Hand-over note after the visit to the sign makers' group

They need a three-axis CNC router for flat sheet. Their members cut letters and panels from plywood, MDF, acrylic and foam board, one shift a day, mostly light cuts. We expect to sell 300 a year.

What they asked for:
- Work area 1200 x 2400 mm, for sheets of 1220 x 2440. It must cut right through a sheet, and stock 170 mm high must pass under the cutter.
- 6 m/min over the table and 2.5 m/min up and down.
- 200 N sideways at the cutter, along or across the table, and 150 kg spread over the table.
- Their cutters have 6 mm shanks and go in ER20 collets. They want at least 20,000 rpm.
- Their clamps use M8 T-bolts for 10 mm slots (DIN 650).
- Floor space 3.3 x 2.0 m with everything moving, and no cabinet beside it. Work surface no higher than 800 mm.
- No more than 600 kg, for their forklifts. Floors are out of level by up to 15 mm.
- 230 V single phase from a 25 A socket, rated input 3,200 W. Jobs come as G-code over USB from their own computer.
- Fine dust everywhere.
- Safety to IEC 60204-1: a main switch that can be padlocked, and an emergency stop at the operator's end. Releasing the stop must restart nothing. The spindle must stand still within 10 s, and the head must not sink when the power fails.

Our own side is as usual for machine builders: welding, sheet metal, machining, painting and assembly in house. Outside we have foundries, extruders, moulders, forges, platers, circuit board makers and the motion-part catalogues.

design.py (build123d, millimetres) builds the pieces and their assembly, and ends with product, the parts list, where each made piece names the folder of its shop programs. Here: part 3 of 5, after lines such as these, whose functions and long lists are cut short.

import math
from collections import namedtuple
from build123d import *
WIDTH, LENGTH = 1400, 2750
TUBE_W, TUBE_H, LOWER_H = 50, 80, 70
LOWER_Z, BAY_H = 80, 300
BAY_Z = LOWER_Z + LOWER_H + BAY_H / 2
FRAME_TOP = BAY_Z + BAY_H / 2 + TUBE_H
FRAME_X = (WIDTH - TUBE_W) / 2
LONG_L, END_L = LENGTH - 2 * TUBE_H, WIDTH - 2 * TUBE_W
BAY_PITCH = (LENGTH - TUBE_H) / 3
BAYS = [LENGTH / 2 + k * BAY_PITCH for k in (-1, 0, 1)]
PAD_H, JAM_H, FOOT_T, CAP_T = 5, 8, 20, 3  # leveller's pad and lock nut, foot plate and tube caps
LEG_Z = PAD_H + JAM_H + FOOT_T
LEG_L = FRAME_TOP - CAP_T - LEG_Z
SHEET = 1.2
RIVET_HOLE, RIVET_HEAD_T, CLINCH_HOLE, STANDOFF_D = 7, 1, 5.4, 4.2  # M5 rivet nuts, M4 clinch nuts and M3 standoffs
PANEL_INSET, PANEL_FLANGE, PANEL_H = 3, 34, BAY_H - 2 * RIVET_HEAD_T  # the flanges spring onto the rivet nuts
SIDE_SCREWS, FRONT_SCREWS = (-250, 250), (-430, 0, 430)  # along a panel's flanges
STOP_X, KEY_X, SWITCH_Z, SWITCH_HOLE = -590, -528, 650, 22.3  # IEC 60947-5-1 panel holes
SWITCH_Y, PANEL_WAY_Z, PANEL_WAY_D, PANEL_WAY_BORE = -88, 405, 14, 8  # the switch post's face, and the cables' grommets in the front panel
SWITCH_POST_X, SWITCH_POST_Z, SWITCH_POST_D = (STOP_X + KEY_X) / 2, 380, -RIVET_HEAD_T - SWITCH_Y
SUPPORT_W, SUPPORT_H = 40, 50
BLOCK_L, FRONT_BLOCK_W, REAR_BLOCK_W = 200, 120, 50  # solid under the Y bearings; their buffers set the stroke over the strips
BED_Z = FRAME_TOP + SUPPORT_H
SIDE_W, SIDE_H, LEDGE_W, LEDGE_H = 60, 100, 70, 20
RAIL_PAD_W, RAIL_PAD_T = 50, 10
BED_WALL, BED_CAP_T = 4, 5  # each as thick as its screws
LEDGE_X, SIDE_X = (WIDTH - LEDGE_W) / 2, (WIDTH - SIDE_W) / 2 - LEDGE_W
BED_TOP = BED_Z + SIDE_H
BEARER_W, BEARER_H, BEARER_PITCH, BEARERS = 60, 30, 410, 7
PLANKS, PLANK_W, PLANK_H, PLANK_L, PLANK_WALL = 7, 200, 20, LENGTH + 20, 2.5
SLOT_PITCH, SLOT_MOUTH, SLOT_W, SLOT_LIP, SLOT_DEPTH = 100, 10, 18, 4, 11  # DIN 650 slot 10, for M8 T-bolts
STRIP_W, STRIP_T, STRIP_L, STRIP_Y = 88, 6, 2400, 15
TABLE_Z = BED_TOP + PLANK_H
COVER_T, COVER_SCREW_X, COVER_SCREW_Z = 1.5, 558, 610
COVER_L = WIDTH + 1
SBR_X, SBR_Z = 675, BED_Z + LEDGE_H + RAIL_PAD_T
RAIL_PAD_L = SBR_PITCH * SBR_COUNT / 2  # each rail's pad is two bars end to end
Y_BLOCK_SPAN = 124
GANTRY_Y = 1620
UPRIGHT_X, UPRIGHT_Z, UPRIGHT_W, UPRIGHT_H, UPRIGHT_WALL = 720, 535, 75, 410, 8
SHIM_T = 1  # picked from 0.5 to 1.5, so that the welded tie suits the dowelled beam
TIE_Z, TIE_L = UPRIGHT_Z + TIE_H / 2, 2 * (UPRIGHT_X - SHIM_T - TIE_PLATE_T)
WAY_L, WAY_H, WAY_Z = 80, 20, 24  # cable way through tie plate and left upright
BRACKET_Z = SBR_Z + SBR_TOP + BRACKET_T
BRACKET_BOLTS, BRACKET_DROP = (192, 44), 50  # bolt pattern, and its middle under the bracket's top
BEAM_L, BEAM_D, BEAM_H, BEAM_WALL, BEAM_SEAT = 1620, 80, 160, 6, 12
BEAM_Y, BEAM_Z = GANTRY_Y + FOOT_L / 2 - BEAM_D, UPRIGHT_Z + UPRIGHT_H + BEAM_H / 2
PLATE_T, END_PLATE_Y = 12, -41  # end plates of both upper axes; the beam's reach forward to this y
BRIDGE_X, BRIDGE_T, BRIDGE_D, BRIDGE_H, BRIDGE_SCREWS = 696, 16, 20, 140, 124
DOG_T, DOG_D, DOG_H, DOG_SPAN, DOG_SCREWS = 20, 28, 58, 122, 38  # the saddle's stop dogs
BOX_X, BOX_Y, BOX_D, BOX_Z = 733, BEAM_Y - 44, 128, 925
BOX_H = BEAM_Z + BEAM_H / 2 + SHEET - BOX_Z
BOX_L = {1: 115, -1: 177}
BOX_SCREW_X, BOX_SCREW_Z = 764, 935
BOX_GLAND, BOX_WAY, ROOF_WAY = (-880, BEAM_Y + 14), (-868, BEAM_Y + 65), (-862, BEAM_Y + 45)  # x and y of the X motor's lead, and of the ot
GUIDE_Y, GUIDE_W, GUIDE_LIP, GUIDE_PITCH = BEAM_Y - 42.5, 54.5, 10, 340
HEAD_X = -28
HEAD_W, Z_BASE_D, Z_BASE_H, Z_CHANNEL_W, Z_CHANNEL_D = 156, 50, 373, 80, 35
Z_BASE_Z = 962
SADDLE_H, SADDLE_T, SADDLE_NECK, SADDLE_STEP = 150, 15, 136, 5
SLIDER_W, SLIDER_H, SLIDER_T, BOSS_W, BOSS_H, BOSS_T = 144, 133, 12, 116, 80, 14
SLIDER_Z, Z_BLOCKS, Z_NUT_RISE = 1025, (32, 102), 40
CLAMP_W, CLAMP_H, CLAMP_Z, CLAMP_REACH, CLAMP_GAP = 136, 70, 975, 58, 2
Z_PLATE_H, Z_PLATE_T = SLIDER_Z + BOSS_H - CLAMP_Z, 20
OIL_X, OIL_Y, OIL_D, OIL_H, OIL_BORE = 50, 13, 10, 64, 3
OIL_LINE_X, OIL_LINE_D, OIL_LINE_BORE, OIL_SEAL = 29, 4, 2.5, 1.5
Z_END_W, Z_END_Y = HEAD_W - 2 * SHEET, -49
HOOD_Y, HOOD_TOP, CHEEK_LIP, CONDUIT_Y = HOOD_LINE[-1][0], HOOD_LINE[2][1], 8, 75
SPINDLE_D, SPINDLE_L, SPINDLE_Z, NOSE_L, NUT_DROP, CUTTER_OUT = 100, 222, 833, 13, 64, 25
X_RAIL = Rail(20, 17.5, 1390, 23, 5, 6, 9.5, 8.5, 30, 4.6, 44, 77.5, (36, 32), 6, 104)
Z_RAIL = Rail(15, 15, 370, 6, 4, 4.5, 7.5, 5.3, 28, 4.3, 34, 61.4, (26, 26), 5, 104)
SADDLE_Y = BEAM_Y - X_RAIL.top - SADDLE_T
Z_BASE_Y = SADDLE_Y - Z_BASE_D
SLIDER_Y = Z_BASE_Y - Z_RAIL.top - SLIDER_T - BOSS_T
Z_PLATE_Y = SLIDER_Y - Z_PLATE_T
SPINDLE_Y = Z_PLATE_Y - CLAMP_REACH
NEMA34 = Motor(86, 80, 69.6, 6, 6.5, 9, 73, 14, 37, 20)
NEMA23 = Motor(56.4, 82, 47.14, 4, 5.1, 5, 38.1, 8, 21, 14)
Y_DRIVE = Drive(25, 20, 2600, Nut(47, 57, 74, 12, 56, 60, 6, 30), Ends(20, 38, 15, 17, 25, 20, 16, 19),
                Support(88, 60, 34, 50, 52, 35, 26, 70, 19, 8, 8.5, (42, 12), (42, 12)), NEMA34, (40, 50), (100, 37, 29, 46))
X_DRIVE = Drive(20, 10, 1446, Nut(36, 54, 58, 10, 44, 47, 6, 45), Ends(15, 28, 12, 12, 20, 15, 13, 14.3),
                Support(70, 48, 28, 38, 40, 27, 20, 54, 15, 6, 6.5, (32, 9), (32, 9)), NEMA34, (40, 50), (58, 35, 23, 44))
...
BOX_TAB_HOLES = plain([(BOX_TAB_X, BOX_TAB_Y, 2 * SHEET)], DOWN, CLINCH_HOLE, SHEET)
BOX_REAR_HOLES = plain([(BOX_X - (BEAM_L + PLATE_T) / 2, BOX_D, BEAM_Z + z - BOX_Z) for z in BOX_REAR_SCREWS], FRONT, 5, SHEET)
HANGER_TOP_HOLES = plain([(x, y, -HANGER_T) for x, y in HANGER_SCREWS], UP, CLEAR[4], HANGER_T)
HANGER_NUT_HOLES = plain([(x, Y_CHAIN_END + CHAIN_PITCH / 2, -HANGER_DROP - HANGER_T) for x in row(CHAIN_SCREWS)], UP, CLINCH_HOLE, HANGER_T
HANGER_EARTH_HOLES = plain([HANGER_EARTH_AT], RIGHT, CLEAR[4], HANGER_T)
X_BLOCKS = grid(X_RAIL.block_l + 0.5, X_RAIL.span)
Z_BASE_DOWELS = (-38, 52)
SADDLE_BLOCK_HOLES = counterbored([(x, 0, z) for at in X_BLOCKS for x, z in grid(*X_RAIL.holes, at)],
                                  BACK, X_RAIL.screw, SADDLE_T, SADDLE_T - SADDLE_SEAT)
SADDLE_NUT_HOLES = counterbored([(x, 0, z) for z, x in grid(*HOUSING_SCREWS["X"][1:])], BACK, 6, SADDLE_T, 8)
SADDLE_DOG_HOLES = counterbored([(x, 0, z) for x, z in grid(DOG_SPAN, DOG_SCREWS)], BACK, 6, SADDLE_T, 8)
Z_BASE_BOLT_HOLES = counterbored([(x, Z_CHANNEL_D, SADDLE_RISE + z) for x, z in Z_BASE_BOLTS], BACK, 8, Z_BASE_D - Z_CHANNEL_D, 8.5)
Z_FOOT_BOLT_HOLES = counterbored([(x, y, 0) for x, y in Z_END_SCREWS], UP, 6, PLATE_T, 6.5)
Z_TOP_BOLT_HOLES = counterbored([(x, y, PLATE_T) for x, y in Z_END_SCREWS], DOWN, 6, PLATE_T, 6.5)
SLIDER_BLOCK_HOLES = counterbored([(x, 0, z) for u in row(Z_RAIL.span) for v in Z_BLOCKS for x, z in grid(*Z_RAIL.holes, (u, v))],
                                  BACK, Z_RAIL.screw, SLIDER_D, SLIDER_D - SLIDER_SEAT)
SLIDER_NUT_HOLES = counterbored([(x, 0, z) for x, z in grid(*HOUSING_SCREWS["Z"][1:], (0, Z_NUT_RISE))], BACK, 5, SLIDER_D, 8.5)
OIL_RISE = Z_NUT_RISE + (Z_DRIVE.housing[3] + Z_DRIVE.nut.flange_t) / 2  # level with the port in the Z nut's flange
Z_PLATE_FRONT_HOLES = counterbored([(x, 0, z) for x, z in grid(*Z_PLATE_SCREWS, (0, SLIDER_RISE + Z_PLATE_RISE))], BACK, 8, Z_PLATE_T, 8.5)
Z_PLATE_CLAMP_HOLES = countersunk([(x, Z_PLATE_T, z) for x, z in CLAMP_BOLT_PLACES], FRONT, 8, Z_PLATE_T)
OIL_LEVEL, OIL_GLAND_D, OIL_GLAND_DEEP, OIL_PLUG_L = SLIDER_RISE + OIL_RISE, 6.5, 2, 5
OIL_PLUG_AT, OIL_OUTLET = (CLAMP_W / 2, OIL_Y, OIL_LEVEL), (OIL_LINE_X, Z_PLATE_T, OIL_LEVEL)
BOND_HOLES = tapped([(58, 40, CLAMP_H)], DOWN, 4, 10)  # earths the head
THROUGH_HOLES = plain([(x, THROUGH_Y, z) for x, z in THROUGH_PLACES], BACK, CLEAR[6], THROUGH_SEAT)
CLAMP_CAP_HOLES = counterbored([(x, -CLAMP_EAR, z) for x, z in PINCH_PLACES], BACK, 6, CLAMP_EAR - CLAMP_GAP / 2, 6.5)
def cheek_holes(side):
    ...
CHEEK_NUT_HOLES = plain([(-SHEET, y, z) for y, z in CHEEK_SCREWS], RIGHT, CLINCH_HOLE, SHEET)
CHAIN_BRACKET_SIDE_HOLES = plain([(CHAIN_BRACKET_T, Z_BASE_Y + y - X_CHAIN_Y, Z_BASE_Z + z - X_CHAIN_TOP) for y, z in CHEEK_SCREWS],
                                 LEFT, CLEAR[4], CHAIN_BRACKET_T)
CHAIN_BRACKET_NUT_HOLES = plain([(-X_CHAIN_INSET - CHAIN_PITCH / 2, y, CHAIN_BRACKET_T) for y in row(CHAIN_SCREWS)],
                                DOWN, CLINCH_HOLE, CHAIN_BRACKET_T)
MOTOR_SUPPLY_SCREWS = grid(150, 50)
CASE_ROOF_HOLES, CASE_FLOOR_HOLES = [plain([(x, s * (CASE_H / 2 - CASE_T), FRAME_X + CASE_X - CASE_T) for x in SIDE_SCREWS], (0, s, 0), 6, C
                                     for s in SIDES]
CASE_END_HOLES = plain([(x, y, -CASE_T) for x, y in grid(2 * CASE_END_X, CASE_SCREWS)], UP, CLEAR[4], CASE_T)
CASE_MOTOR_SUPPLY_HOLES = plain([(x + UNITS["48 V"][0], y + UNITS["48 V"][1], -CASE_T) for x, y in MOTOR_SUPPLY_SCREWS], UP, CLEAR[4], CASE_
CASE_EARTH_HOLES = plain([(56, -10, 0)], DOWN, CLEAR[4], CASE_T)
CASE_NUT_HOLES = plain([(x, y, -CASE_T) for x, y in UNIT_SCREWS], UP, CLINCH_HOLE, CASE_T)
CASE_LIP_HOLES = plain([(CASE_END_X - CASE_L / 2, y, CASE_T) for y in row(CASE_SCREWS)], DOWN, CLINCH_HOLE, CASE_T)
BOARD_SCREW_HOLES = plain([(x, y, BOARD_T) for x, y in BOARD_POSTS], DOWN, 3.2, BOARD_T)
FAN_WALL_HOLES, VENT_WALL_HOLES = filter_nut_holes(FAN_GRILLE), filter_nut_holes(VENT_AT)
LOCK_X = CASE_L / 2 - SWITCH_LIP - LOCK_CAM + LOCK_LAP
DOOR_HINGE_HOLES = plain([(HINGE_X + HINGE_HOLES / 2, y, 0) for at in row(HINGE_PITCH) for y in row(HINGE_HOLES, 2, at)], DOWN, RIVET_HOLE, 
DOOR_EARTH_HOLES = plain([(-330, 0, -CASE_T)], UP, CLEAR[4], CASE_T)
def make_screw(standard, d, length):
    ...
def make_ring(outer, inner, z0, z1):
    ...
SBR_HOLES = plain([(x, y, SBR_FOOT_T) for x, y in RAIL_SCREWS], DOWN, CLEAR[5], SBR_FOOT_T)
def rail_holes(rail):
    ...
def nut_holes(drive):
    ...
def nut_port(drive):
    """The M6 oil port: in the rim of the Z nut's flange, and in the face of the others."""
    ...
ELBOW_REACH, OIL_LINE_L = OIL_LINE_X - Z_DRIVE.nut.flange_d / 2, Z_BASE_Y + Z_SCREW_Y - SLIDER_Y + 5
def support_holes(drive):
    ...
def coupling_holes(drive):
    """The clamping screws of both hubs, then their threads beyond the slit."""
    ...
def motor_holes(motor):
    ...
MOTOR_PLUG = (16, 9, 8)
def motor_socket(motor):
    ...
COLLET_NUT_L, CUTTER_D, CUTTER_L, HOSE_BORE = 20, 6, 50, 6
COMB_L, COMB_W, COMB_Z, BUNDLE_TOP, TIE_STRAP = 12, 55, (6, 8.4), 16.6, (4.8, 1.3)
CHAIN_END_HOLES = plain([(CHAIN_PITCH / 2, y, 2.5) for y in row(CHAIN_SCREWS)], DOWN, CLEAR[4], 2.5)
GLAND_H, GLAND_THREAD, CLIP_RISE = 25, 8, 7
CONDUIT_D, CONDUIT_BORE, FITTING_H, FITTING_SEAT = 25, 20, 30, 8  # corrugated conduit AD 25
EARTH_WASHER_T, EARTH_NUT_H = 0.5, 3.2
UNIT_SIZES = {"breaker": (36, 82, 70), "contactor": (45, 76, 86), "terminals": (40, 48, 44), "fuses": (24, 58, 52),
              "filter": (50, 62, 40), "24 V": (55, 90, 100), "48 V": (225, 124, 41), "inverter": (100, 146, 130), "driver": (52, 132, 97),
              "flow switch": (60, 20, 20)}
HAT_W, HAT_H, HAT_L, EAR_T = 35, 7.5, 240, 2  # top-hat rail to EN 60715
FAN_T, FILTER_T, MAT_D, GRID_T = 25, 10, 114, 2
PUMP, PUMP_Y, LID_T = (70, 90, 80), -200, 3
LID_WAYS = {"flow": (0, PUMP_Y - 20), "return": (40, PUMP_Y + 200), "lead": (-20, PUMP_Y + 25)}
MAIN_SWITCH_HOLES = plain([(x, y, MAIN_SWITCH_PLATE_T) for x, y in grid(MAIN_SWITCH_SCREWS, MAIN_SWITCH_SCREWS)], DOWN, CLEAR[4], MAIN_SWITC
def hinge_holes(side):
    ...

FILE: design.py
def make_door_seal():
    rear, front = HINGE_LIP - CASE_L / 2 - 4, LOCK_X + LOCK_CAM + 1
    inside = CASE_H - 2 * ROOF_LIP + 7
    with BuildPart() as seal:
        block((rear - SEAL_W, front + SEAL_W), inside + 2 * SEAL_W, (-CASE_T - SEAL_T, -CASE_T))
        block((rear, front), inside, (-CASE_T - SEAL_T, -CASE_T), Mode.SUBTRACT)
    return seal.part


def make_top_hat_rail():
    with BuildPart() as rail:
        block(HAT_L, 27, (0, HAT_H))
        block(HAT_L, HAT_W, (HAT_H - 1, HAT_H))
        block(HAT_L, 25, (1, HAT_H), Mode.SUBTRACT)
        drill(ear_holes("rail"))
    return rail.part


def make_rail_unit(name):
    w, h, deep = UNIT_SIZES[name]
    with BuildPart() as unit:
        block(w, h, (4, 0.7 * deep))
        block(w, 0.55 * h, (4, deep))
        block(w, HAT_W, (HAT_H - 1, HAT_H), Mode.SUBTRACT)
        block(w, HAT_W - 1.2, (0, HAT_H), Mode.SUBTRACT)
    return unit.part


def ear_holes(name):
    if name == "rail":
        return plain([(x, 0, 1) for x in row(EARS[name])], DOWN, CLEAR[4], 1)
    return plain([(0, y, EAR_T) for y in row(EARS[name])], DOWN, CLEAR[4], EAR_T)


def make_eared_unit(name, fins=0):
    w, h, deep = UNIT_SIZES[name]
    with BuildPart() as unit:
        block(w, h, (0, deep))
        block(w, EARS[name] + 10, (0, EAR_T))
        for x in row(8, fins):
            block((x - 2.5, x + 2.5), h, (6, 30), Mode.SUBTRACT)
        drill(ear_holes(name))
    return unit.part


SUPPLY_TAPS = tapped([(x, y, 0) for x, y in MOTOR_SUPPLY_SCREWS], UP, 4, 5)


def make_motor_supply():
    w, h, deep = UNIT_SIZES["48 V"]
    with BuildPart() as supply:
        block(w, h, (0, deep))
        block((-w / 2, 16 - w / 2), h - 4, (deep / 2, deep), Mode.SUBTRACT)  # the terminals stand on this step
        drill(SUPPLY_TAPS)
    return supply.part


def fan_holes(t):
    return plain([(x, y, t) for x, y in grid(FAN_HOLES, FAN_HOLES)], DOWN, CLEAR[4], t)


def make_fan():
    with BuildPart() as fan:
        add(plate(FAN, FAN, FAN_T, 5, fan_holes(FAN_T)))
        rod(FAN - 4, 0, FAN_T, Mode.SUBTRACT)
        rod(44, 0, FAN_T - 2)
        block(FAN, 4, (0, 3))
        block(4, FAN, (0, 3))
        with Locations((0, 0, 14)), PolarLocations(37, 7):
            Box(36, 20, 1.2, rotation=(40, 0, 0))
    return fan.part


def make_filter_grid():
    """As the filter's cover it unclips, for the mat to be changed through the door."""
    with BuildPart() as ribs:
        for d in (MAT_D, 0.7 * MAT_D, 0.35 * MAT_D):
            add(make_ring(d, d - 4, 0, GRID_T))
        with PolarLocations(0, 3, angular_range=180):
            block(MAT_D - 2, 2, (0, GRID_T))
    return ribs.part


def make_filter_frame():
    with BuildPart() as frame:
        add(plate(FAN, FAN, FILTER_T, 5, fan_holes(FILTER_T)))
        rod(MAT_D, 0, FILTER_T, Mode.SUBTRACT)
        add(make_filter_grid())
    return frame.part


def make_plug(length, width, height, pins):
    """Lies on the floor, with its lead at y = 0."""
    with BuildPart() as plug:
        block(width, (0, length), (0, height))
        fillet(plug.edges().filter_by(Axis.Y), height / 4)
        for x, z, w, h in pins:
            block((x - w / 2, x + w / 2), (length, 1.4 * length), (z - h / 2, z + h / 2))
    return plug.part


def make_cable_clip():
    with BuildPart() as clip:
        block(20, 20, (0, 2))
        block(8, 12, (0, 2 * CLIP_RISE - 1))
        drill(plain([(-4, 0, CLIP_RISE)], RIGHT, 8.5, 8))
    return clip.part


def make_tub():
    w, length, h = TUB
    with BuildPart() as tub:
        add(plate(w, length, h, 20))
        offset(amount=-2.5, openings=tub.faces().sort_by(Axis.Z)[-1])
        for s in SIDES:  # a grip at each end, open below
            block(120, (s * length / 2, s * (length / 2 + 23)), (h - 55, h - 25))
            block(114, (s * length / 2, s * (length / 2 + 20)), (h - 55, h - 28), Mode.SUBTRACT)
    return tub.part


def make_tub_lid():
    w, length, _ = TUB
    with BuildPart() as lid:
        with Locations((0, 0, -10)):
            add(plate(w + 5, length + 5, 10 + LID_T, 22.5))
            add(plate(w + 0.6, length + 0.6, 10, 20.3), mode=Mode.SUBTRACT)
        drill(plain([(x, y, 0) for x, y in LID_WAYS.values()], UP, 12, LID_T))
    return lid.part


def make_pump():
    with BuildPart() as pump:
        add(plate(*PUMP, 12))
        with Locations((0, LID_WAYS["flow"][1] - PUMP_Y, PUMP[2])):
            add(make_ring(12, HOSE_BORE, 0, 20))
    return pump.part


# ---------------------------------------------------------------- places


def facing(origin, z, x=None):
    return Plane(origin, x_dir=x, z_dir=z).location


def spun(x, y, z, angle):
    return Location((x, y, z), (0, 0, angle))


MIDDLE = LENGTH / 2
CORNERS = grid(2 * FRAME_X, LENGTH - TUBE_H, (0, MIDDLE))
UPPER_Z, LOWER_MID = FRAME_TOP - TUBE_H / 2, LOWER_Z + LOWER_H / 2
PANEL_X = WIDTH / 2 - PANEL_INSET
HOME_SEAT_Z, SUPPORT_Z = UPRIGHT_Z - 25, BED_Z - SUPPORT_H / 2
SHELF_X, TRAY_TOP = TRAY_X - (TRAY_W + SHELF_W) / 2, TRAY_Z + TRAY_T
BEAM_TOP, Z_BASE_TOP = BEAM_Z + BEAM_H / 2, Z_BASE_Z + Z_BASE_H
BEAM, Z_BASE = Pos(0, BEAM_Y, BEAM_Z), Pos(HEAD_X, Z_BASE_Y, Z_BASE_Z)
SPINDLE = Pos(HEAD_X, SPINDLE_Y, SPINDLE_Z)
CASE = facing((CASE_X - CASE_T, BAYS[0], CASE_Z), LEFT, FRONT)
DOOR = CASE * Pos(0, BAY_Z - CASE_Z, DOOR_FACE)
HINGES = [DOOR * Pos(HINGE_X, y, RIVET_HEAD_T) for y in row(HINGE_PITCH)]
FILTERS = [CASE * facing((CASE_T + FAN_T - CASE_L / 2, *FAN_AT), RIGHT, BACK), CASE * facing((CASE_L / 2 - CASE_T, *VENT_AT), LEFT, BACK)]
POSTS = [Pos(x, y, BAY_Z) for x, y in grid(2 * FRAME_X, BAY_PITCH, (0, MIDDLE))]
Z_PLATE = Pos(HEAD_X, Z_PLATE_Y, CLAMP_Z)
OIL_PIPE = Z_PLATE * Pos(OIL_X, OIL_Y, Z_PLATE_H)
LANES = {"Z home": -24, "Z motor": -18, "spindle": -10, "flow": -1, "return": 8, "X home": 15, "X motor": 21, "earth": 26}  # across a chain
STOP, KEY_SWITCH = [facing((x, SWITCH_Y, SWITCH_Z), FRONT, RIGHT) for x in (STOP_X, KEY_X)]
SCREW_AXES = {"Y": facing((0, Y_SHOULDER, Y_SCREW_Z), FRONT, RIGHT), "X": BEAM * facing((X_SHOULDER, X_SCREW_Y, 0), RIGHT, UP),
              "Z": Z_BASE * facing((0, Z_SCREW_Y, Z_SHOULDER), DOWN, RIGHT)}
NUTS = {"Y": spun(0, 0, Y_SHOULDER - GANTRY_Y, 0), "X": spun(0, 0, HEAD_X - X_SHOULDER, 180),
        "Z": spun(0, 0, Z_BASE_Z + Z_SHOULDER - SLIDER_Z - Z_NUT_RISE, 180)}
MOTOR_TURN = {"Y": 0, "X": -90, "Z": -90}
X_BELLOWS_Y, X_BELLOWS_D, X_BELLOWS_H, X_FOLDS = SADDLE_Y + SADDLE_STEP, 18, BEAM_H - 4, 80
Z_BELLOWS_Y, Z_BELLOWS_D, Z_BELLOWS_W, Z_FOLDS = Z_BASE_Y + Z_END_Y - 0.5, 8.5, HEAD_W - 8, (28, 36)
X_HOME = BEAM * facing((-BRIDGE_X - BRIDGE_T, -BRIDGE_D / 2, X_SWITCH_Z), LEFT, UP)
Y_HOME, Z_HOME = Pos(HOME_X, HOME_Y, HOME_SEAT_Z), Z_BASE * Pos(*Z_SWITCH_AT, Z_BASE_H + PLATE_T)
CASE_GLANDS = ([CASE * facing((-CASE_L / 2, y, z), LEFT) for y, z in GLANDS]
               + [CASE * facing((CASE_L / 2, y, z), RIGHT) for y, z in FRONT_GLANDS])
BOX_GLAND_AT = facing((*BOX_GLAND, BOX_Z), DOWN)
PLUG_Y, MAINS_X, USB_X = LENGTH + 90, -590, -530
SIDE_CLIPS, REAR_CLIPS, HOSE_CLIPS = row(450, 4, 1900), (-500, -200), (1300, 1700)
HOSE_LEVELS = dict(zip(("return", "flow", "lead"), row(21, 3, LOWER_MID)))
RAIL_UNITS = ("Breaker", "Logic supply", "Fuses", "Terminals", "Contactor")

PLACES = {
    "Leg": [Pos(x, y, LEG_Z + LEG_L / 2) for x, y in CORNERS],
    "Foot plate": [Pos(x, y, LEG_Z - FOOT_T) for x, y in CORNERS],
    "Leg cap": [Pos(x, y, LEG_Z + LEG_L) for x, y in CORNERS],
    "Leveller": [Pos(x, y, 0) for x, y in CORNERS],
    "Leveller nut": [Pos(x, y, PAD_H) for x, y in CORNERS],
    "Hinge post": POSTS[:1],
    "Post": POSTS[1:],
    "Lower long tube": [Pos(x, MIDDLE, LOWER_MID) for x in row(2 * FRAME_X)],
    "Upper long tube": [Pos(x, MIDDLE, UPPER_Z) for x in row(2 * FRAME_X)],
    "Lower end tube": [Pos(0, y, LOWER_MID) for y in row(LENGTH - TUBE_W, 2, MIDDLE)],
    "Upper end tube": [Pos(0, y, UPPER_Z) for y in row(LENGTH - TUBE_W, 2, MIDDLE)],
    "Bed support": [Pos(x, y, SUPPORT_Z) for x, y in grid(BLOCK_L + BED_SUPPORT.length, LENGTH - SUPPORT_W, (0, MIDDLE))],
    "Front bearing block": [Pos(0, FRONT_BLOCK_W / 2, SUPPORT_Z)],
    "Rear bearing block": [Pos(0, LENGTH - REAR_BLOCK_W / 2, SUPPORT_Z)],
    "Support cap": [facing((x, y, SUPPORT_Z), RIGHT, BACK) for x, y in grid(WIDTH - CAP_T, LENGTH - SUPPORT_W, (-CAP_T / 2, MIDDLE))],
    "Side beam": [Pos(x, MIDDLE, BED_Z + SIDE_H / 2) for x in row(2 * SIDE_X)],
    "Rail ledge": [spun(-LEDGE_X, MIDDLE, BED_Z + LEDGE_H / 2, 180), spun(LEDGE_X, MIDDLE, BED_Z + LEDGE_H / 2, 0)],
    "Rail pad": [spun(x, y, SBR_Z - RAIL_PAD_T, 180 * (x < 0)) for x, y in grid(2 * SBR_X, RAIL_PAD_L, (0, MIDDLE))],
    "Bearer": [Pos(0, y, BED_TOP - BEARER_H / 2) for y in row(BEARER_PITCH, BEARERS, MIDDLE)],
    "Bed cap": [facing((s * SIDE_X, y, BED_Z), (0, -s, 0), (s, 0, 0)) for s in (-1, 1) for y in row(LENGTH + BED_CAP_T, 2, MIDDLE)],
    "Motor pad": [facing((0, LENGTH, MOTOR_PAD_Z), BACK, LEFT)],
    "Switch bracket": [Pos(HOME_X, TUBE_W, HOME_SEAT_Z)],
    "Chain tray": [spun(TRAY_X, TRAY_Y, TRAY_Z, 90)],
    "Tub shelf": [Pos(SHELF_X, SHELF_Y, TRAY_Z)],
    "Side panel": [spun(PANEL_X, y, BAY_Z, 90) for y in BAYS] + [spun(-PANEL_X, y, BAY_Z, -90) for y in BAYS[1:]],
    "Front panel": [Pos(0, PANEL_INSET, BAY_Z)],
    "Panel grommet": [facing((x, PANEL_INSET, PANEL_WAY_Z), BACK) for x in (STOP_X, KEY_X)],
    "Switch post": [Pos(SWITCH_POST_X, SWITCH_Y, SWITCH_POST_Z)],
    "Front cover": [Pos(0, 0, COVER_SCREW_Z)],
    "Cover end": [facing((x, 0, COVER_SCREW_Z), RIGHT, BACK) for x in row(COVER_L + COVER_T)],
    "Spacer": ([facing((x, -BED_CAP_T, COVER_SCREW_Z), FRONT) for x in row(2 * COVER_SCREW_X)]
               + [facing((x, GANTRY_Y + SPOT_Y, BOX_SCREW_Z), FRONT) for x in row(2 * BOX_SCREW_X)]),
    "Plank": [Pos(x, MIDDLE, BED_TOP) for x in row(PLANK_W, PLANKS)],
    "Plank cap": [facing((x, MIDDLE - PLANK_L / 2, BED_TOP), FRONT, RIGHT) for x in row(PLANK_W, PLANKS)],
    "Table strip": [Pos(x, STRIP_Y + STRIP_L / 2, TABLE_Z + STRIP_T / 2) for x in row(SLOT_PITCH, 2 * PLANKS - 1)],
    "Y rail": [Pos(x, MIDDLE, SBR_Z) for x in row(2 * SBR_X)],
    "Y block": [Pos(x, y, SBR_Z) for x, y in grid(2 * SBR_X, Y_BLOCK_SPAN, (0, GANTRY_Y))],
    "Y motor seat": [SCREW_AXES["Y"] * Pos(0, 0, motor_face(Y_DRIVE))],
    "Y buffer": [facing((x, y, TIE_Z), way) for y, way in ((FRONT_BLOCK_W, BACK), (LENGTH - REAR_BLOCK_W, FRONT)) for x in row(2 * Y_BUFFER_X)],
    "X buffer": [BEAM * facing((x, -BRIDGE_D / 2, X_BUFFER_Z), (-x, 0, 0)) for x in row(2 * BRIDGE_X)],
    "Z buffer": [Z_BASE * facing((*Z_BUFFER_AT, z), way) for z, way in ((0, UP), (Z_BASE_H, DOWN))],
    "Home switch": [Y_HOME * Pos(0, 0, UPRIGHT_Z - HOME_GAP - HOME_SEAT_Z - HOME_L), X_HOME * Pos(0, 0, HOME_GAP - BRIDGE_T - X_BUFFER.h),
                    Z_HOME * Pos(0, 0, HOME_GAP - PLATE_T - Z_BUFFER.h)],
    "Switch nut": [Y_HOME, X_HOME, Z_HOME, Y_HOME * facing((0, 0, -CAP_T), DOWN)],
    "Lead plug": [Y_HOME * Pos(0, 0, -100), BEAM * facing((BOX_WAY[0] + LANES["X home"], 8, SWITCH_WAY[1]), BACK),
                  facing((HEAD_X - 45, Z_BASE_Y + Z_SWITCH_AT[1], X_CHAIN_TOP - CHAIN_H / 2), RIGHT)],
    "Left upright": [Pos(-UPRIGHT_X, GANTRY_Y, UPRIGHT_Z)],
    "Right upright": [Pos(UPRIGHT_X, GANTRY_Y, UPRIGHT_Z)],
    "Block bracket": [spun(-UPRIGHT_X, GANTRY_Y, BRACKET_Z, 180), spun(UPRIGHT_X, GANTRY_Y, BRACKET_Z, 0)],

    "Dowel": ([facing((x - DOWEL_L / 2, y, BRACKET_Z - BRACKET_DROP), RIGHT) for x, y in grid(2 * UPRIGHT_X, BRACKET_BOLTS[0], (0, GANTRY_Y))]
              + [BEAM * Pos(hole.at) * Pos(0, 0, BEAM_WALL - DOWEL_L) for hole in BEAM_DOWEL_HOLES]
              + [facing((HEAD_X, SADDLE_Y - DOWEL_L / 2, BEAM_Z + z), BACK) for z in Z_BASE_DOWELS]
              + [facing((x, LENGTH + MOTOR_PAD_T - DOWEL_L / 2, MOTOR_PAD_Z), BACK) for x in row(MOTOR_PAD_DOWELS)]),
    "Cross tie": [Pos(0, GANTRY_Y, TIE_Z)],
    "Tie plate": [facing((s * (UPRIGHT_X - SHIM_T), GANTRY_Y, TIE_Z), (-s, 0, 0), (0, -s, 0)) for s in (-1, 1)],
    "Tie shim": [facing((s * UPRIGHT_X, GANTRY_Y, TIE_Z), (-s, 0, 0), (0, -s, 0)) for s in (-1, 1)],
    "Chain hanger": [Pos(TRAY_X, GANTRY_Y, UPRIGHT_Z)],
    "Beam": [BEAM],
    "Beam end plate": [BEAM * facing((x, 0, 0), RIGHT, BACK) for x in row(BEAM_L + PLATE_T, 2, -PLATE_T / 2)],
    "Stop bridge": [BEAM * Pos(x, 0, 0) for x in row(2 * BRIDGE_X + BRIDGE_T)],
    "Stop dog": [BEAM * Pos(x, 0, 0) for x in row(DOG_SPAN, 2, HEAD_X)],
    "X rail": [BEAM * facing((0, 0, z), FRONT, RIGHT) for z in row(X_RAIL.span)],
    "X block": [BEAM * facing((HEAD_X + x, 0, z), FRONT, RIGHT) for x, z in X_BLOCKS],
    "Guide strip": [Pos(0, GUIDE_Y, BEAM_TOP), facing((0, GUIDE_Y, BEAM_TOP - BEAM_H), DOWN, LEFT)],
    "Left bellows": [Pos(-BEAM_L / 2, X_BELLOWS_Y, BEAM_Z)],
    "Right bellows": [Pos(HEAD_X + HEAD_W / 2, X_BELLOWS_Y, BEAM_Z)],
    "Left box": [Pos(-BOX_X, BOX_Y, BOX_Z)],
    "Left box end": [Pos(-BOX_X, BOX_Y, BOX_Z)],
    "Floor grommet": [Pos(*BOX_WAY, BOX_Z)],
    "Roof grommet": [Pos(*ROOF_WAY, BOX_Z + BOX_H - SHEET)],
    "Right box": [Pos(BOX_X, BOX_Y, BOX_Z)],
    "Right box end": [Pos(BOX_X, BOX_Y, BOX_Z)],
    "Cable cover": [Pos(5 - BOX_X - BOX_L[-1], X_CHAIN_Y, BOX_Z + BOX_H)],
    "End link": [spun(TRAY_X, Y_CHAIN_Y, TRAY_TOP, 90), spun(TRAY_X, GANTRY_Y + Y_CHAIN_END, Y_CHAIN_TOP, 90),
                 Pos(X_CHAIN_X, X_CHAIN_Y, BEAM_TOP), facing((X_CHAIN_END - CHAIN_PITCH, X_CHAIN_Y, X_CHAIN_TOP), DOWN, RIGHT)],
    "Chain link": [Pos(X_CHAIN_X + (k + 1) * CHAIN_PITCH, X_CHAIN_Y, BEAM_TOP) for k in range(CHAIN_LINKS)],
    "Saddle": [Pos(HEAD_X, SADDLE_Y, BEAM_Z)],
    "Z base": [Z_BASE],
    "Z foot plate": [Z_BASE * Pos(0, 0, -PLATE_T)],
    "Z motor plate": [Z_BASE * Pos(0, 0, Z_BASE_H)],
    "Z rail": [Z_BASE * facing((x, 0, Z_BASE_H / 2), FRONT, UP) for x in row(Z_RAIL.span)],
    "Z block": [facing((x, Z_BASE_Y, SLIDER_Z + z), FRONT, UP) for z in Z_BLOCKS for x in row(Z_RAIL.span, 2, HEAD_X)],
    "Hood": [Z_BASE],
    "Left cheek": [Z_BASE * Pos(-HEAD_W / 2, 0, 0)],
    "Right cheek": [Z_BASE * Pos(HEAD_W / 2, 0, 0)],
    "Chain bracket": [Pos(HEAD_X + HEAD_W / 2, X_CHAIN_Y, X_CHAIN_TOP)],
    "Conduit fitting": [Z_BASE * Pos(0, CONDUIT_Y, HOOD_TOP)],
    "Fitting nut": [Z_BASE * facing((0, CONDUIT_Y, HOOD_TOP - SHEET), DOWN)],
    "Lower bellows": [facing((HEAD_X, Z_BELLOWS_Y, Z_BASE_Z), LEFT, UP)],
    "Upper bellows": [facing((HEAD_X, Z_BELLOWS_Y, SLIDER_Z + BOSS_H), LEFT, UP)],
    "Z slider": [Pos(HEAD_X, SLIDER_Y, SLIDER_Z)],
    "Z plate": [Z_PLATE],
    "Clamp body": [Pos(HEAD_X, SPINDLE_Y, CLAMP_Z)],
    "Clamp cap": [Pos(HEAD_X, SPINDLE_Y, CLAMP_Z)],
    "Oil pipe": [OIL_PIPE],
    "Oil plug": [Z_PLATE * facing(OIL_PLUG_AT, RIGHT)],
    "Oil seal": [Z_PLATE * facing(OIL_OUTLET, BACK) * Pos(0, 0, OIL_SEAL / 2 - OIL_GLAND_DEEP)],
    "Oil line": [facing((HEAD_X + OIL_LINE_X - ELBOW_REACH, Z_BASE_Y + Z_SCREW_Y, SLIDER_Z + OIL_RISE), RIGHT, FRONT)],
    "Nipple": [SCREW_AXES[axis] * NUTS[axis] * facing(nut_port(DRIVES[axis])[0].at, DOWN) for axis in "YX"] + [OIL_PIPE * Pos(0, 0, OIL_H)],
    **{name: [SPINDLE] for name in ("Spindle", "Spindle shaft", "Collet", "Collet nut", "Cutter", "Cutter guard")},
    "Spindle plug": [SPINDLE * Pos(0, 0, SPINDLE_L)],
    **{name: [STOP] for name in ("Stop collar", "Stop button", "Stop contacts")},
    **{name: [KEY_SWITCH] for name in ("Key collar", "Key contacts")},
    "Key lock": [KEY_SWITCH * Rot(0, 0, 45)],
    "Switch ring": [STOP, KEY_SWITCH],
    "Electrics box": [CASE],
    "Vent wall": [CASE * spun(CASE_L / 2, 0, 0, 0)],
    "Fan wall": [CASE * spun(-CASE_L / 2, 0, 0, 180)],
    "Packing": [CASE * facing(hole.at, hole.along) * Pos(0, 0, CASE_T) for hole in CASE_ROOF_HOLES],
    **{name: [DOOR] for name in ("Door", "Door seal")},
    **{name: HINGES for name in ("Post hinge leaf", "Door hinge leaf")},
    **{name: [DOOR * Pos(LOCK_X, 0)] for name in ("Door lock", "Door lock cam", "Door lock nut")},
    **{name: [CASE * Pos(*MAIN_SWITCH_AT, CASE_INSIDE)] for name in ("Main switch", "Main switch plate", "Main switch handle")},
    **{name: FILTERS for name in ("Filter frame", "Filter mat")},
    "Filter cover": [place * Pos(0, 0, FILTER_T - GRID_T) for place in FILTERS],
    "Gland": [*CASE_GLANDS, BOX_GLAND_AT],
    "Gland nut": [place * facing((0, 0, -CASE_T), DOWN) for place in CASE_GLANDS] + [BOX_GLAND_AT * facing((0, 0, -SHEET), DOWN)],
    "Fan": [CASE * facing((CASE_T - CASE_L / 2, *FAN_AT), RIGHT, BACK)],
    "Top hat rail": [CASE * Pos(UNITS["rail"])],
    **{name: [CASE * Pos(UNITS["rail"]) * Pos(x, 0)] for name, x in zip(RAIL_UNITS, ON_RAIL.values())},
    "Mains filter": [CASE * Pos(UNITS["filter"])],
    "Motor supply": [CASE * Pos(UNITS["48 V"])],
    "Inverter": [CASE * Pos(UNITS["inverter"])],
    "Driver": [CASE * Pos(at) for at in DRIVERS.values()],
    "Standoff": [CASE * Pos(*UNITS["board"], -CASE_T) * Pos(at) for at in BOARD_POSTS],
    "Control board": [CASE * Pos(*UNITS["board"], STANDOFF_H)],
    "Cable clip": ([facing((-END_L / 2, y, UPPER_Z), RIGHT, BACK) for y in SIDE_CLIPS]
                   + [facing((-END_L / 2, y, z), RIGHT, BACK) for y in HOSE_CLIPS for z in HOSE_LEVELS.values()]
                   + [facing((x, LENGTH, UPPER_Z), BACK, RIGHT) for x in REAR_CLIPS]),
    "Mains plug": [Pos(MAINS_X, PLUG_Y, 0)],
    "USB plug": [Pos(USB_X, PLUG_Y, 0)],
    "Tub": [Pos(SHELF_X, SHELF_Y, TRAY_TOP)],
    "Tub lid": [Pos(SHELF_X, SHELF_Y, TRAY_TOP + TUB[2])],
    "Pump": [Pos(SHELF_X, SHELF_Y + PUMP_Y, TRAY_TOP + 2.5)],
    "Flow switch": [facing((SHELF_X, SHELF_Y - SHELF_L / 2, TRAY_Z + FLOW_SWITCH_Z), FRONT, RIGHT)],
}
TURNING = ("screw", "thrust rings", "tail ring", "lock nut", "circlip", "coupling")
for axis, drive in DRIVES.items():
    PLACES |= {f"{axis} {name}": [SCREW_AXES[axis]] for name in (*TURNING, "fixed support", "thrust bearings", "tail support", "tail bearing")}
    PLACES |= {f"{axis} {name}": [SCREW_AXES[axis] * NUTS[axis]] for name in ("nut", "nut housing")}
    PLACES |= {f"{axis} {name}": [SCREW_AXES[axis] * spun(0, 0, motor_face(drive), MOTOR_TURN[axis])] for name in ("motor", "rotor")}
    PLACES[f"{axis} plug"] = [PLACES[f"{axis} motor"][0] * motor_socket(drive.motor)]


def heads(piece, holes, lift=0):
    """Where the screws bear that go into a piece's holes; lift is what they clamp onto it."""
    return [place * facing(Vector(h.at) + Vector(h.along) * (h.sink - lift), -Vector(h.along)) for place in PLACES[piece] for h in holes]


def place_of(copy):
    piece, number = copy.rsplit("-", 1)
    return PLACES[piece][int(number) - 1]


def mouths(seats):
    """The holes of some copies, each as its copy, the place at its mouth, and the hole."""
    return [(copy, place_of(copy) * facing(h.at, -Vector(h.along)), h) for copy, holes in seats.items() for h in holes]


# Walls that are thinner than their screws carry nuts
NUT_SEATS = {
    "Rivet nut": mouths({"Upper long tube-1": UPPER_LONG_HOLES, "Upper long tube-2": UPPER_LONG_HOLES, "Upper end tube-1": UPPER_END_HOLES,
                         "Lower long tube-1": LOWER_LONG_HOLES, "Lower long tube-2": LOWER_LONG_HOLES, "Lower end tube-1": LOWER_END_HOLES,
                         "Hinge post-1": HINGE_POST_HOLES, "Door-1": DOOR_HINGE_HOLES}),
    "Clinch nut": mouths({"Electrics box-1": CASE_NUT_HOLES, "Vent wall-1": CASE_LIP_HOLES + VENT_WALL_HOLES,
                          "Fan wall-1": CASE_LIP_HOLES + FAN_WALL_HOLES, "Tub shelf-1": SHELF_HOLES,
                          "Chain tray-1": TRAY_NUT_HOLES, "Chain hanger-1": HANGER_NUT_HOLES, "Left box end-1": BOX_TAB_HOLES,
                          "Right cheek-1": CHEEK_NUT_HOLES, "Chain bracket-1": CHAIN_BRACKET_NUT_HOLES})}
EARTH_STUDS = mouths({"Electrics box-1": CASE_EARTH_HOLES, "Door-1": DOOR_EARTH_HOLES, "Chain tray-1": TRAY_EARTH_HOLES,
                      "Chain hanger-1": HANGER_EARTH_HOLES})
STUD_SCREWS = [place * facing((0, 0, -hole.depth), DOWN) for _, place, hole in EARTH_STUDS]
PLACES |= {name: [place for _, place, _ in seats] for name, seats in NUT_SEATS.items()}
PLACES |= {"Toothed washer": [place for _, place, _ in EARTH_STUDS] + heads("Clamp body", BOND_HOLES),
           "Earth nut": [place * Pos(0, 0, EARTH_WASHER_T) for _, place, _ in EARTH_STUDS],
           "Cable tie": [place * Pos(-COMB_L / 2, 0, 0) for place in PLACES["End link"]]}

# Every screw of the guides, drives, gantry and head goes in with medium threadlocker
CAP, SUNK, DOME = "ISO4762", "ISO10642", "ISO7380"
SCREW_NAMES = {CAP: "Cap screw", SUNK: "Countersunk screw", DOME: "Button screw"}
LINK_SCREWS = heads("End link", CHAIN_END_HOLES)
SCREWS = {  # joint: body, screw, places
    "Y rails": ("frame", (CAP, 5, 12), heads("Y rail", SBR_HOLES)),
    "Y supports": ("frame", (CAP, 8, 55), heads("Y screw", support_holes(Y_DRIVE))),
    "Y coupling": ("Y shaft", (CAP, 5, 16), heads("Y coupling", coupling_holes(Y_DRIVE)[:2])),
    "X coupling": ("X shaft", (CAP, 5, 16), heads("X coupling", coupling_holes(X_DRIVE)[:2])),
    "Z coupling": ("Z shaft", (CAP, 4, 12), heads("Z coupling", coupling_holes(Z_DRIVE)[:2])),
    "Y seat": ("frame", (CAP, 8, 30), heads("Y motor seat", SEAT_BOLT_HOLES)),
    "Y motor": ("frame", (CAP, 6, 20), heads("Y motor", motor_holes(NEMA34))),
    "planks": ("frame", (SUNK, 4, 16), heads("Plank", PLANK_HOLES)[BEARERS:-BEARERS]),
    "side panels": ("frame", (DOME, 5, 16), heads("Side panel", flange_holes(SIDE_SCREWS))),
    "front panel": ("frame", (DOME, 5, 16), heads("Front panel", flange_holes(FRONT_SCREWS))),
    "front cover": ("frame", (DOME, 5, 35), heads("Front cover", COVER_HOLES)),
    "switch post": ("frame", (DOME, 5, 16), heads("Switch post", SWITCH_POST_HOLES)),
    "tray link": ("frame", (DOME, 4, 8), LINK_SCREWS[:2]),
    "box walls": ("frame", (DOME, 4, 8), heads("Electrics box", CASE_END_HOLES)),
    "top hat rail": ("frame", (DOME, 4, 6), heads("Top hat rail", ear_holes("rail"))),
    "units": ("frame", (DOME, 4, 8), heads("Mains filter", ear_holes("filter")) + heads("Inverter", ear_holes("inverter"))
              + heads("Driver", ear_holes("driver"))),
    "motor supply": ("frame", (DOME, 4, 6), heads("Electrics box", CASE_MOTOR_SUPPLY_HOLES)),
    "board": ("frame", (DOME, 3, 6), heads("Control board", BOARD_SCREW_HOLES)),
    "fan": ("frame", (CAP, 4, 40), heads("Filter frame", fan_holes(FILTER_T))[:4]),
    "outlet": ("frame", (CAP, 4, 16), heads("Filter frame", fan_holes(FILTER_T))[4:]),
    "main switch": ("frame", (CAP, 4, 16), heads("Main switch plate", MAIN_SWITCH_HOLES)),
    "flow switch": ("frame", (DOME, 4, 8), heads("Flow switch", ear_holes("flow switch"))),
    **{f"stud {k + 1}": (owner, (DOME, 4, 12), [STUD_SCREWS[k]]) for k, owner in enumerate(("frame", "door", "frame", "gantry"))},
    "box floor": ("frame", (DOME, 5, 16), heads("Electrics box", CASE_FLOOR_HOLES)),
    "box roof": ("frame", (DOME, 5, 20), heads("Electrics box", CASE_ROOF_HOLES)),
    "post leaves": ("frame", (SUNK, 5, 16), heads("Post hinge leaf", hinge_holes(-1))),
    "door leaves": ("door", (SUNK, 5, 16), heads("Door hinge leaf", hinge_holes(1))),
    "left bracket": ("gantry", (SUNK, 8, 25), heads("Block bracket", BRACKET_BOLT_HOLES)[:4]),
    "right bracket": ("gantry", (SUNK, 8, 25), heads("Block bracket", BRACKET_BOLT_HOLES)[4:]),
    "Y blocks": ("gantry", (CAP, 6, 16), heads("Block bracket", BRACKET_BLOCK_HOLES)),
    "tie": ("gantry", (DOME, 10, 30), heads("Tie plate", TIE_PLATE_HOLES)),  # the low heads pass outside the frame
    "Y nut": ("gantry", (CAP, 6, 25), heads("Y nut", nut_holes(Y_DRIVE))),
    "Y housing": ("gantry", (CAP, 8, 16), heads("Cross tie", TIE_NUT_HOLES)),
    "hanger": ("gantry", (CAP, 4, 8), heads("Chain hanger", HANGER_TOP_HOLES)),
    "hanger link": ("gantry", (DOME, 4, 8), LINK_SCREWS[2:4]),
    "beam": ("gantry", (CAP, 10, 25), heads("Beam", BEAM_BOLT_HOLES)),
    "X rails": ("gantry", (CAP, 5, 20), heads("X rail", rail_holes(X_RAIL))),
    "X supports": ("gantry", (CAP, 6, 45), heads("X screw", support_holes(X_DRIVE))),
    "bridges": ("gantry", (CAP, 5, 20), heads("Stop bridge", BRIDGE_BOLT_HOLES)),
    "end plates": ("gantry", (CAP, 6, 25), heads("Beam", BEAM_END_HOLES, PLATE_T)),
    "X motor": ("gantry", (CAP, 6, 20), heads("X motor", motor_holes(NEMA34))),
    "guide strips": ("gantry", (DOME, 4, 8), heads("Guide strip", GUIDE_HOLES)),
    "box tops": ("gantry", (DOME, 4, 8), heads("Left box", box_top_holes(-1)) + heads("Right box", box_top_holes(1))),
    "box fronts": ("gantry", (DOME, 5, 35), heads("Left box", box_front_hole(-1)) + heads("Right box", box_front_hole(1))),
    "box end": ("gantry", (DOME, 4, 8), heads("Left box end", BOX_REAR_HOLES + BOX_FLOOR_HOLES)),
    "beam link": ("gantry", (DOME, 4, 8), LINK_SCREWS[4:6]),
    "X nut": ("carriage", (CAP, 6, 20), heads("X nut", nut_holes(X_DRIVE))),
    "X blocks": ("carriage", (CAP, 5, 10), heads("Saddle", SADDLE_BLOCK_HOLES)),
    "X housing": ("carriage", (CAP, 6, 16), heads("Saddle", SADDLE_NUT_HOLES)),
    "dogs": ("carriage", (CAP, 6, 16), heads("Saddle", SADDLE_DOG_HOLES)),
    "Z base": ("carriage", (CAP, 8, 20), heads("Z base", Z_BASE_BOLT_HOLES)),
    "Z rails": ("carriage", (CAP, 4, 20), heads("Z rail", rail_holes(Z_RAIL))),
    "Z supports": ("carriage", (CAP, 6, 45), heads("Z screw", support_holes(Z_DRIVE))),
    "Z plates": ("carriage", (CAP, 6, 16), heads("Z foot plate", Z_FOOT_BOLT_HOLES) + heads("Z motor plate", Z_TOP_BOLT_HOLES)),
    "Z motor": ("carriage", (CAP, 4, 16), heads("Z motor", motor_holes(NEMA23))),
    "hood": ("carriage", (DOME, 4, 8), heads("Left cheek", cheek_holes(-1)) + heads("Right cheek", cheek_holes(1))),
    "chain bracket": ("carriage", (DOME, 4, 6), heads("Chain bracket", CHAIN_BRACKET_SIDE_HOLES)),
    "head link": ("carriage", (DOME, 4, 8), LINK_SCREWS[6:]),
    "Z nut": ("slide", (CAP, 5, 20), heads("Z nut", nut_holes(Z_DRIVE))),
    "Z blocks": ("slide", (CAP, 4, 10), heads("Z slider", SLIDER_BLOCK_HOLES)),
    "Z housing": ("slide", (CAP, 5, 25), heads("Z slider", SLIDER_NUT_HOLES)),
    "clamp body": ("slide", (SUNK, 8, 35), heads("Z plate", Z_PLATE_CLAMP_HOLES)),
    "Z plate": ("slide", (CAP, 8, 25), heads("Z plate", Z_PLATE_FRONT_HOLES)),
    "through bolts": ("slide", (CAP, 6, 40), heads("Clamp body", THROUGH_HOLES)),
    "bond": ("slide", (CAP, 4, 8), heads("Clamp body", BOND_HOLES, EARTH_WASHER_T)),
    "clamp cap": ("slide", (CAP, 6, 40), heads("Clamp cap", CLAMP_CAP_HOLES)),
}
SCREW_SIZES, SCREW_COPIES = {}, {}
for joint, (_, size, places) in SCREWS.items():
    name = f"{SCREW_NAMES[size[0]]} M{size[1]}x{size[2]}"
    before = PLACES.get(name, [])
    SCREW_SIZES[name], PLACES[name] = size, before + places
    SCREW_COPIES[joint] = [f"{name}-{len(before) + k + 1}" for k in range(len(places))]


def copies(name, piece):
    return [place * piece for place in PLACES[name]]


def screws(name):
    return copies(name, make_screw(*SCREW_SIZES[name]))



IN_CONDUIT = {"spindle": (0, 4.8), "return": (4.2, -2.4), "flow": (-4.2, -2.4), "earth": (6, 3.5)}
REAR_WAYS = dict(zip(("X home", "Y motor", "Z home", "coolant", "X motor", "spindle", "USB", "pump", "Z motor", "mains"), GLANDS))
FRONT_WAYS = dict(zip(("key", "Y home", "stop"), FRONT_GLANDS))
EARTH, SIGNAL, LIVE, POWER, HEAVY, MAINS, BEND = 3, 4, 4.5, 6, 8, 10, 3.5  # cable diameters, and the bend radius in diameters
GREEN_YELLOW = "green yellow plastic"
Y_RUN, Y_RETURN, Y_LOOP = TRAY_TOP + CHAIN_H / 2, Y_CHAIN_TOP + CHAIN_H / 2, 2105
Y_ENTRY, Y_EXIT = Y_CHAIN_Y - 220, GANTRY_Y + Y_CHAIN_END - 50  # where the cables turn into the Y chain, and out of it
X_RUN, X_RETURN, X_LOOP = BEAM_TOP + CHAIN_H / 2, X_CHAIN_TOP - CHAIN_H / 2, 365
X_BOW = [("gantry", 40), ("carriage", 137), ("carriage", 164)]  # angles round the X chain's loop
HOOD_TURNS = {"spindle": (-64, 25), "return": (-60, 15), "flow": (-64, -10), "earth": (-54, 40)}  # where each lead turns back to the conduit, and its drop
TIE_RUN, ARCH_R, ARCH_TURN = UPRIGHT_Z + WAY_Z - 1, 61, -58
CONDUIT_FALL, CONDUIT_END = (78, -69, 474), (0, -21, 319)  # from the Z base, and from the spindle


def at(place, x=0, y=0, z=0):
    return (place * Pos(x, y, z)).position


def via(body, point, way):
    return [body, [round(c, 2) for c in Vector(point)], [round(c, 3) for c in Vector(way).normalized()]]


def run(body, d, *corners):
    """A cable's way along straight lines, with a bend at each corner."""
    points = [Vector(c) for c in corners]
    ways = [(b - a).normalized() for a, b in zip(points, points[1:])]
    through = [via(body, points[0], ways[0])]
    for corner, before, after in zip(points[1:], ways, ways[1:]):
        half = math.radians(before.get_angle(after)) / 2
        setback, rise = BEND * d * math.tan(half), BEND * d * (1 / math.cos(half) - 1)
        crown = [via(body, corner + (after - before).normalized() * rise, before + after)] if half > 0.4 else []
        setback = max(setback, 5) if not crown else setback
        through += [via(body, corner - before * setback, before), *crown, via(body, corner + after * setback, after)]
    return through + [via(body, points[-1], ways[-1])]


def cable(d, *runs, finish="black rubber"):
    return {"d": d, "finish": finish, "through": sum(runs, [])}


def terminal(unit, x=0, y=0):
    """A terminal of one of the units in the electrics box."""
    if unit in BOARD_PLUGS:
        return Vector(UNITS["board"]) + Vector(*BOARD_PLUGS[unit], STANDOFF_H + BOARD_T)
    if unit in ON_RAIL:
        return Vector(UNITS["rail"]) + Vector(ON_RAIL[unit] + x, y, 0.7 * UNIT_SIZES[unit][2])
    if unit in DRIVERS:
        return Vector(DRIVERS[unit]) + Vector(x, y, UNIT_SIZES["driver"][2])
    if unit == "main switch":
        return Vector(MAIN_SWITCH_AT) + Vector(x, y, CASE_INSIDE - MAIN_SWITCH_DEEP + 16)
    w, _, deep = UNIT_SIZES[unit]
    return Vector(UNITS[unit]) + (Vector(8 - w / 2, y, deep / 2) if unit == "48 V" else Vector(x, y, deep))


def wire(d, start, end, height, finish="black rubber"):
    corners = [start] * (start.Z < height) + [(start.X, start.Y, height), (end.X, end.Y, height), end]
    return cable(d, run("frame", d, *[at(CASE, *c) for c in corners]), finish=finish)


def live_pair(start, end, height):
    """Line and neutral as single cores, side by side."""
    aside = Vector(UP).cross(end - start).normalized() * LIVE * 0.6
    return [wire(LIVE, start + aside * s, end + aside * s, height, f"{colour} plastic") for s, colour in zip(SIDES, ("brown", "blue"))]


def out_of_box(start, height, name, over=None):
    """Corners from a terminal to the inner end of a gland, and a point on the gland's axis outside."""
    if name in FRONT_WAYS:
        (y, z), x = FRONT_WAYS[name], CASE_L / 2 - 38 + 5 * list(FRONT_WAYS).index(name)
        corners = [(x, y, height), (x, y, z), (CASE_L / 2 + 42, y, z)]
    else:
        (y, z), x = REAR_WAYS[name], 40 - CASE_L / 2
        corners = [(x + 40, y, height), (x, y, z), (-CASE_L / 2 - 70, y, z)]
    return [at(CASE, *c) for c in (start, (start.X, start.Y if over is None else over, height), *corners)]


def y_loop(lane):
    radius, middle = (Y_RETURN - Y_RUN) / 2, Pos(TRAY_X + lane, Y_LOOP, (Y_RUN + Y_RETURN) / 2)
    places = [(body, middle * Rot(angle, 0, 0)) for body, angle in (("frame", 35), ("gantry", 145))]
    return [via(body, at(place, 0, 0, -radius), place.y_axis.direction) for body, place in places]


def x_loop(lane):
    places = [(body, Pos(X_LOOP, X_CHAIN_Y - lane, X_RUN + X_CHAIN_R) * Rot(0, -angle, 0)) for body, angle in X_BOW]
    return [via(body, at(place, 0, 0, -X_CHAIN_R), place.x_axis.direction) for body, place in places]


def y_chain(name, d, start, end):
    x = TRAY_X + LANES[name]
    return (run("frame", d, *start, (x, Y_ENTRY, Y_RUN + 40), (x, Y_ENTRY + 70, Y_RUN), (x, Y_LOOP, Y_RUN))
            + y_loop(LANES[name]) + run("gantry", d, (x, Y_LOOP, Y_RETURN), *end))


def to_gantry(name, d, start, end):
    """Through the Y chain, the cross-tie and the left upright; the head's earth starts on the hanger."""
    x, y, riser = [c + LANES[name] for c in (TRAY_X, GANTRY_Y, BOX_WAY[0])]
    onward = [(x, y, TIE_RUN), (riser, y, TIE_RUN), (riser, y, TIE_RUN + 60), *end]
    if name == "earth":
        return run("gantry", d, *start, (x, y, UPRIGHT_Z - 30), *onward)
    return y_chain(name, d, start, [(x, Y_EXIT, Y_RETURN), (x, Y_EXIT, Y_RETURN + 60), (x, y, TIE_RUN - 60), *onward])


def lug(stud, offset, rise):
    """Corners from a lug on an earth stud (box, door, frame or gantry) to a point over it."""
    return [at(PLACES["Earth nut"][stud], 0, 0, z) + offset for z in (EARTH_NUT_H, rise)]

def into_end_box(name, z):
    return [(BOX_WAY[0] + LANES[name], BOX_WAY[1], height) for height in (TABLE_Z + 20, z)]


def to_head(name, d, start, end):
    """On through the left box and the X chain."""
    y = X_CHAIN_Y - LANES[name]
    beam = [*into_end_box(name, X_RUN), (X_CHAIN_X - 60, y, X_RUN), (X_LOOP, y, X_RUN)]
    return to_gantry(name, d, start, beam) + x_loop(LANES[name]) + run("carriage", d, (X_CHAIN_END + 12, y, X_RETURN), *end)


def arch(x=0, y=0):
    """The conduit's way from the hood to the spindle."""
    shift = Vector(x, y)
    middle = PLACES["Conduit fitting"][0] * spun(0, 0, FITTING_H, ARCH_TURN) * Pos(ARCH_R, 0)
    places = [middle * Rot(0, angle, 0) for angle in (0, 45, 90, 135)]
    return ([via("carriage", at(PLACES["Conduit fitting"][0], x, y, FITTING_SEAT), UP)]
            + [via("carriage", at(place, -ARCH_R) + shift, place.z_axis.direction) for place in places]
            + [via("carriage", at(Z_BASE, *CONDUIT_FALL) + shift, (0, -1, -2)), via("slide", at(SPINDLE, *CONDUIT_END) + shift, (-1, -1, -12))])


def to_spindle(name, start, port, d=HEAVY):
    x, y = IN_CONDUIT[name]
    turn, drop = HOOD_TURNS[name]
    under_hood = [(HEAD_X + turn, X_CHAIN_Y - LANES[name], X_RETURN), *[(HEAD_X + u, Z_BASE_Y + CONDUIT_Y + y, X_RETURN - drop) for u in (turn, x)]]
    return to_head(name, d, start, [*under_hood, at(Z_BASE, x, CONDUIT_Y + y, HOOD_TOP)]) + arch(x, y) + [via("slide", at(SPINDLE, *port), DOWN)]


def outlet(axis, beyond=0):
    return at(PLACES[f"{axis} plug"][0], 0, 0, MOTOR_PLUG[2] + beyond)


def slack_loop(name, depth):
    """Out through the lid, and forward in a loose loop that lets the tub be drawn right out."""
    foot, top = [at(PLACES["Tub"][0], *LID_WAYS[name], z) for z in (depth, TUB[2] + 36)]
    return [foot, top, *[(top.X, SHELF_Y - SHELF_L, z) for z in (top.Z, BAY_Z)]]


def in_clips(name, y, shift=0):
    """Forward from y in the clips on the lower long tube."""
    return [(CLIP_RISE - END_L / 2, v, HOSE_LEVELS[name] + shift) for v in (y, Y_ENTRY + 60 * (name == "lead"))]


def from_tub(name, depth, shift=0):
    clipped = in_clips(name, SHELF_Y - SHELF_L / 2 - 60 + LOWER_MID - HOSE_LEVELS[name], shift)
    return [*slack_loop(name, depth), (*clipped[0][:2], BAY_Z), *clipped]


def at_flow_switch(x):
    return at(PLACES["Flow switch"][0], x, 0, UNIT_SIZES["flow switch"][2] / 2)


def to_floor(corners, d, plug, rise):
    x = PLACES[plug][0].position.X
    return run("frame", d, *corners, (x, corners[-1].Y + 100, d / 2), (x, PLUG_Y - 70, d / 2), (x, PLUG_Y - 20, rise), (x, PLUG_Y, rise))
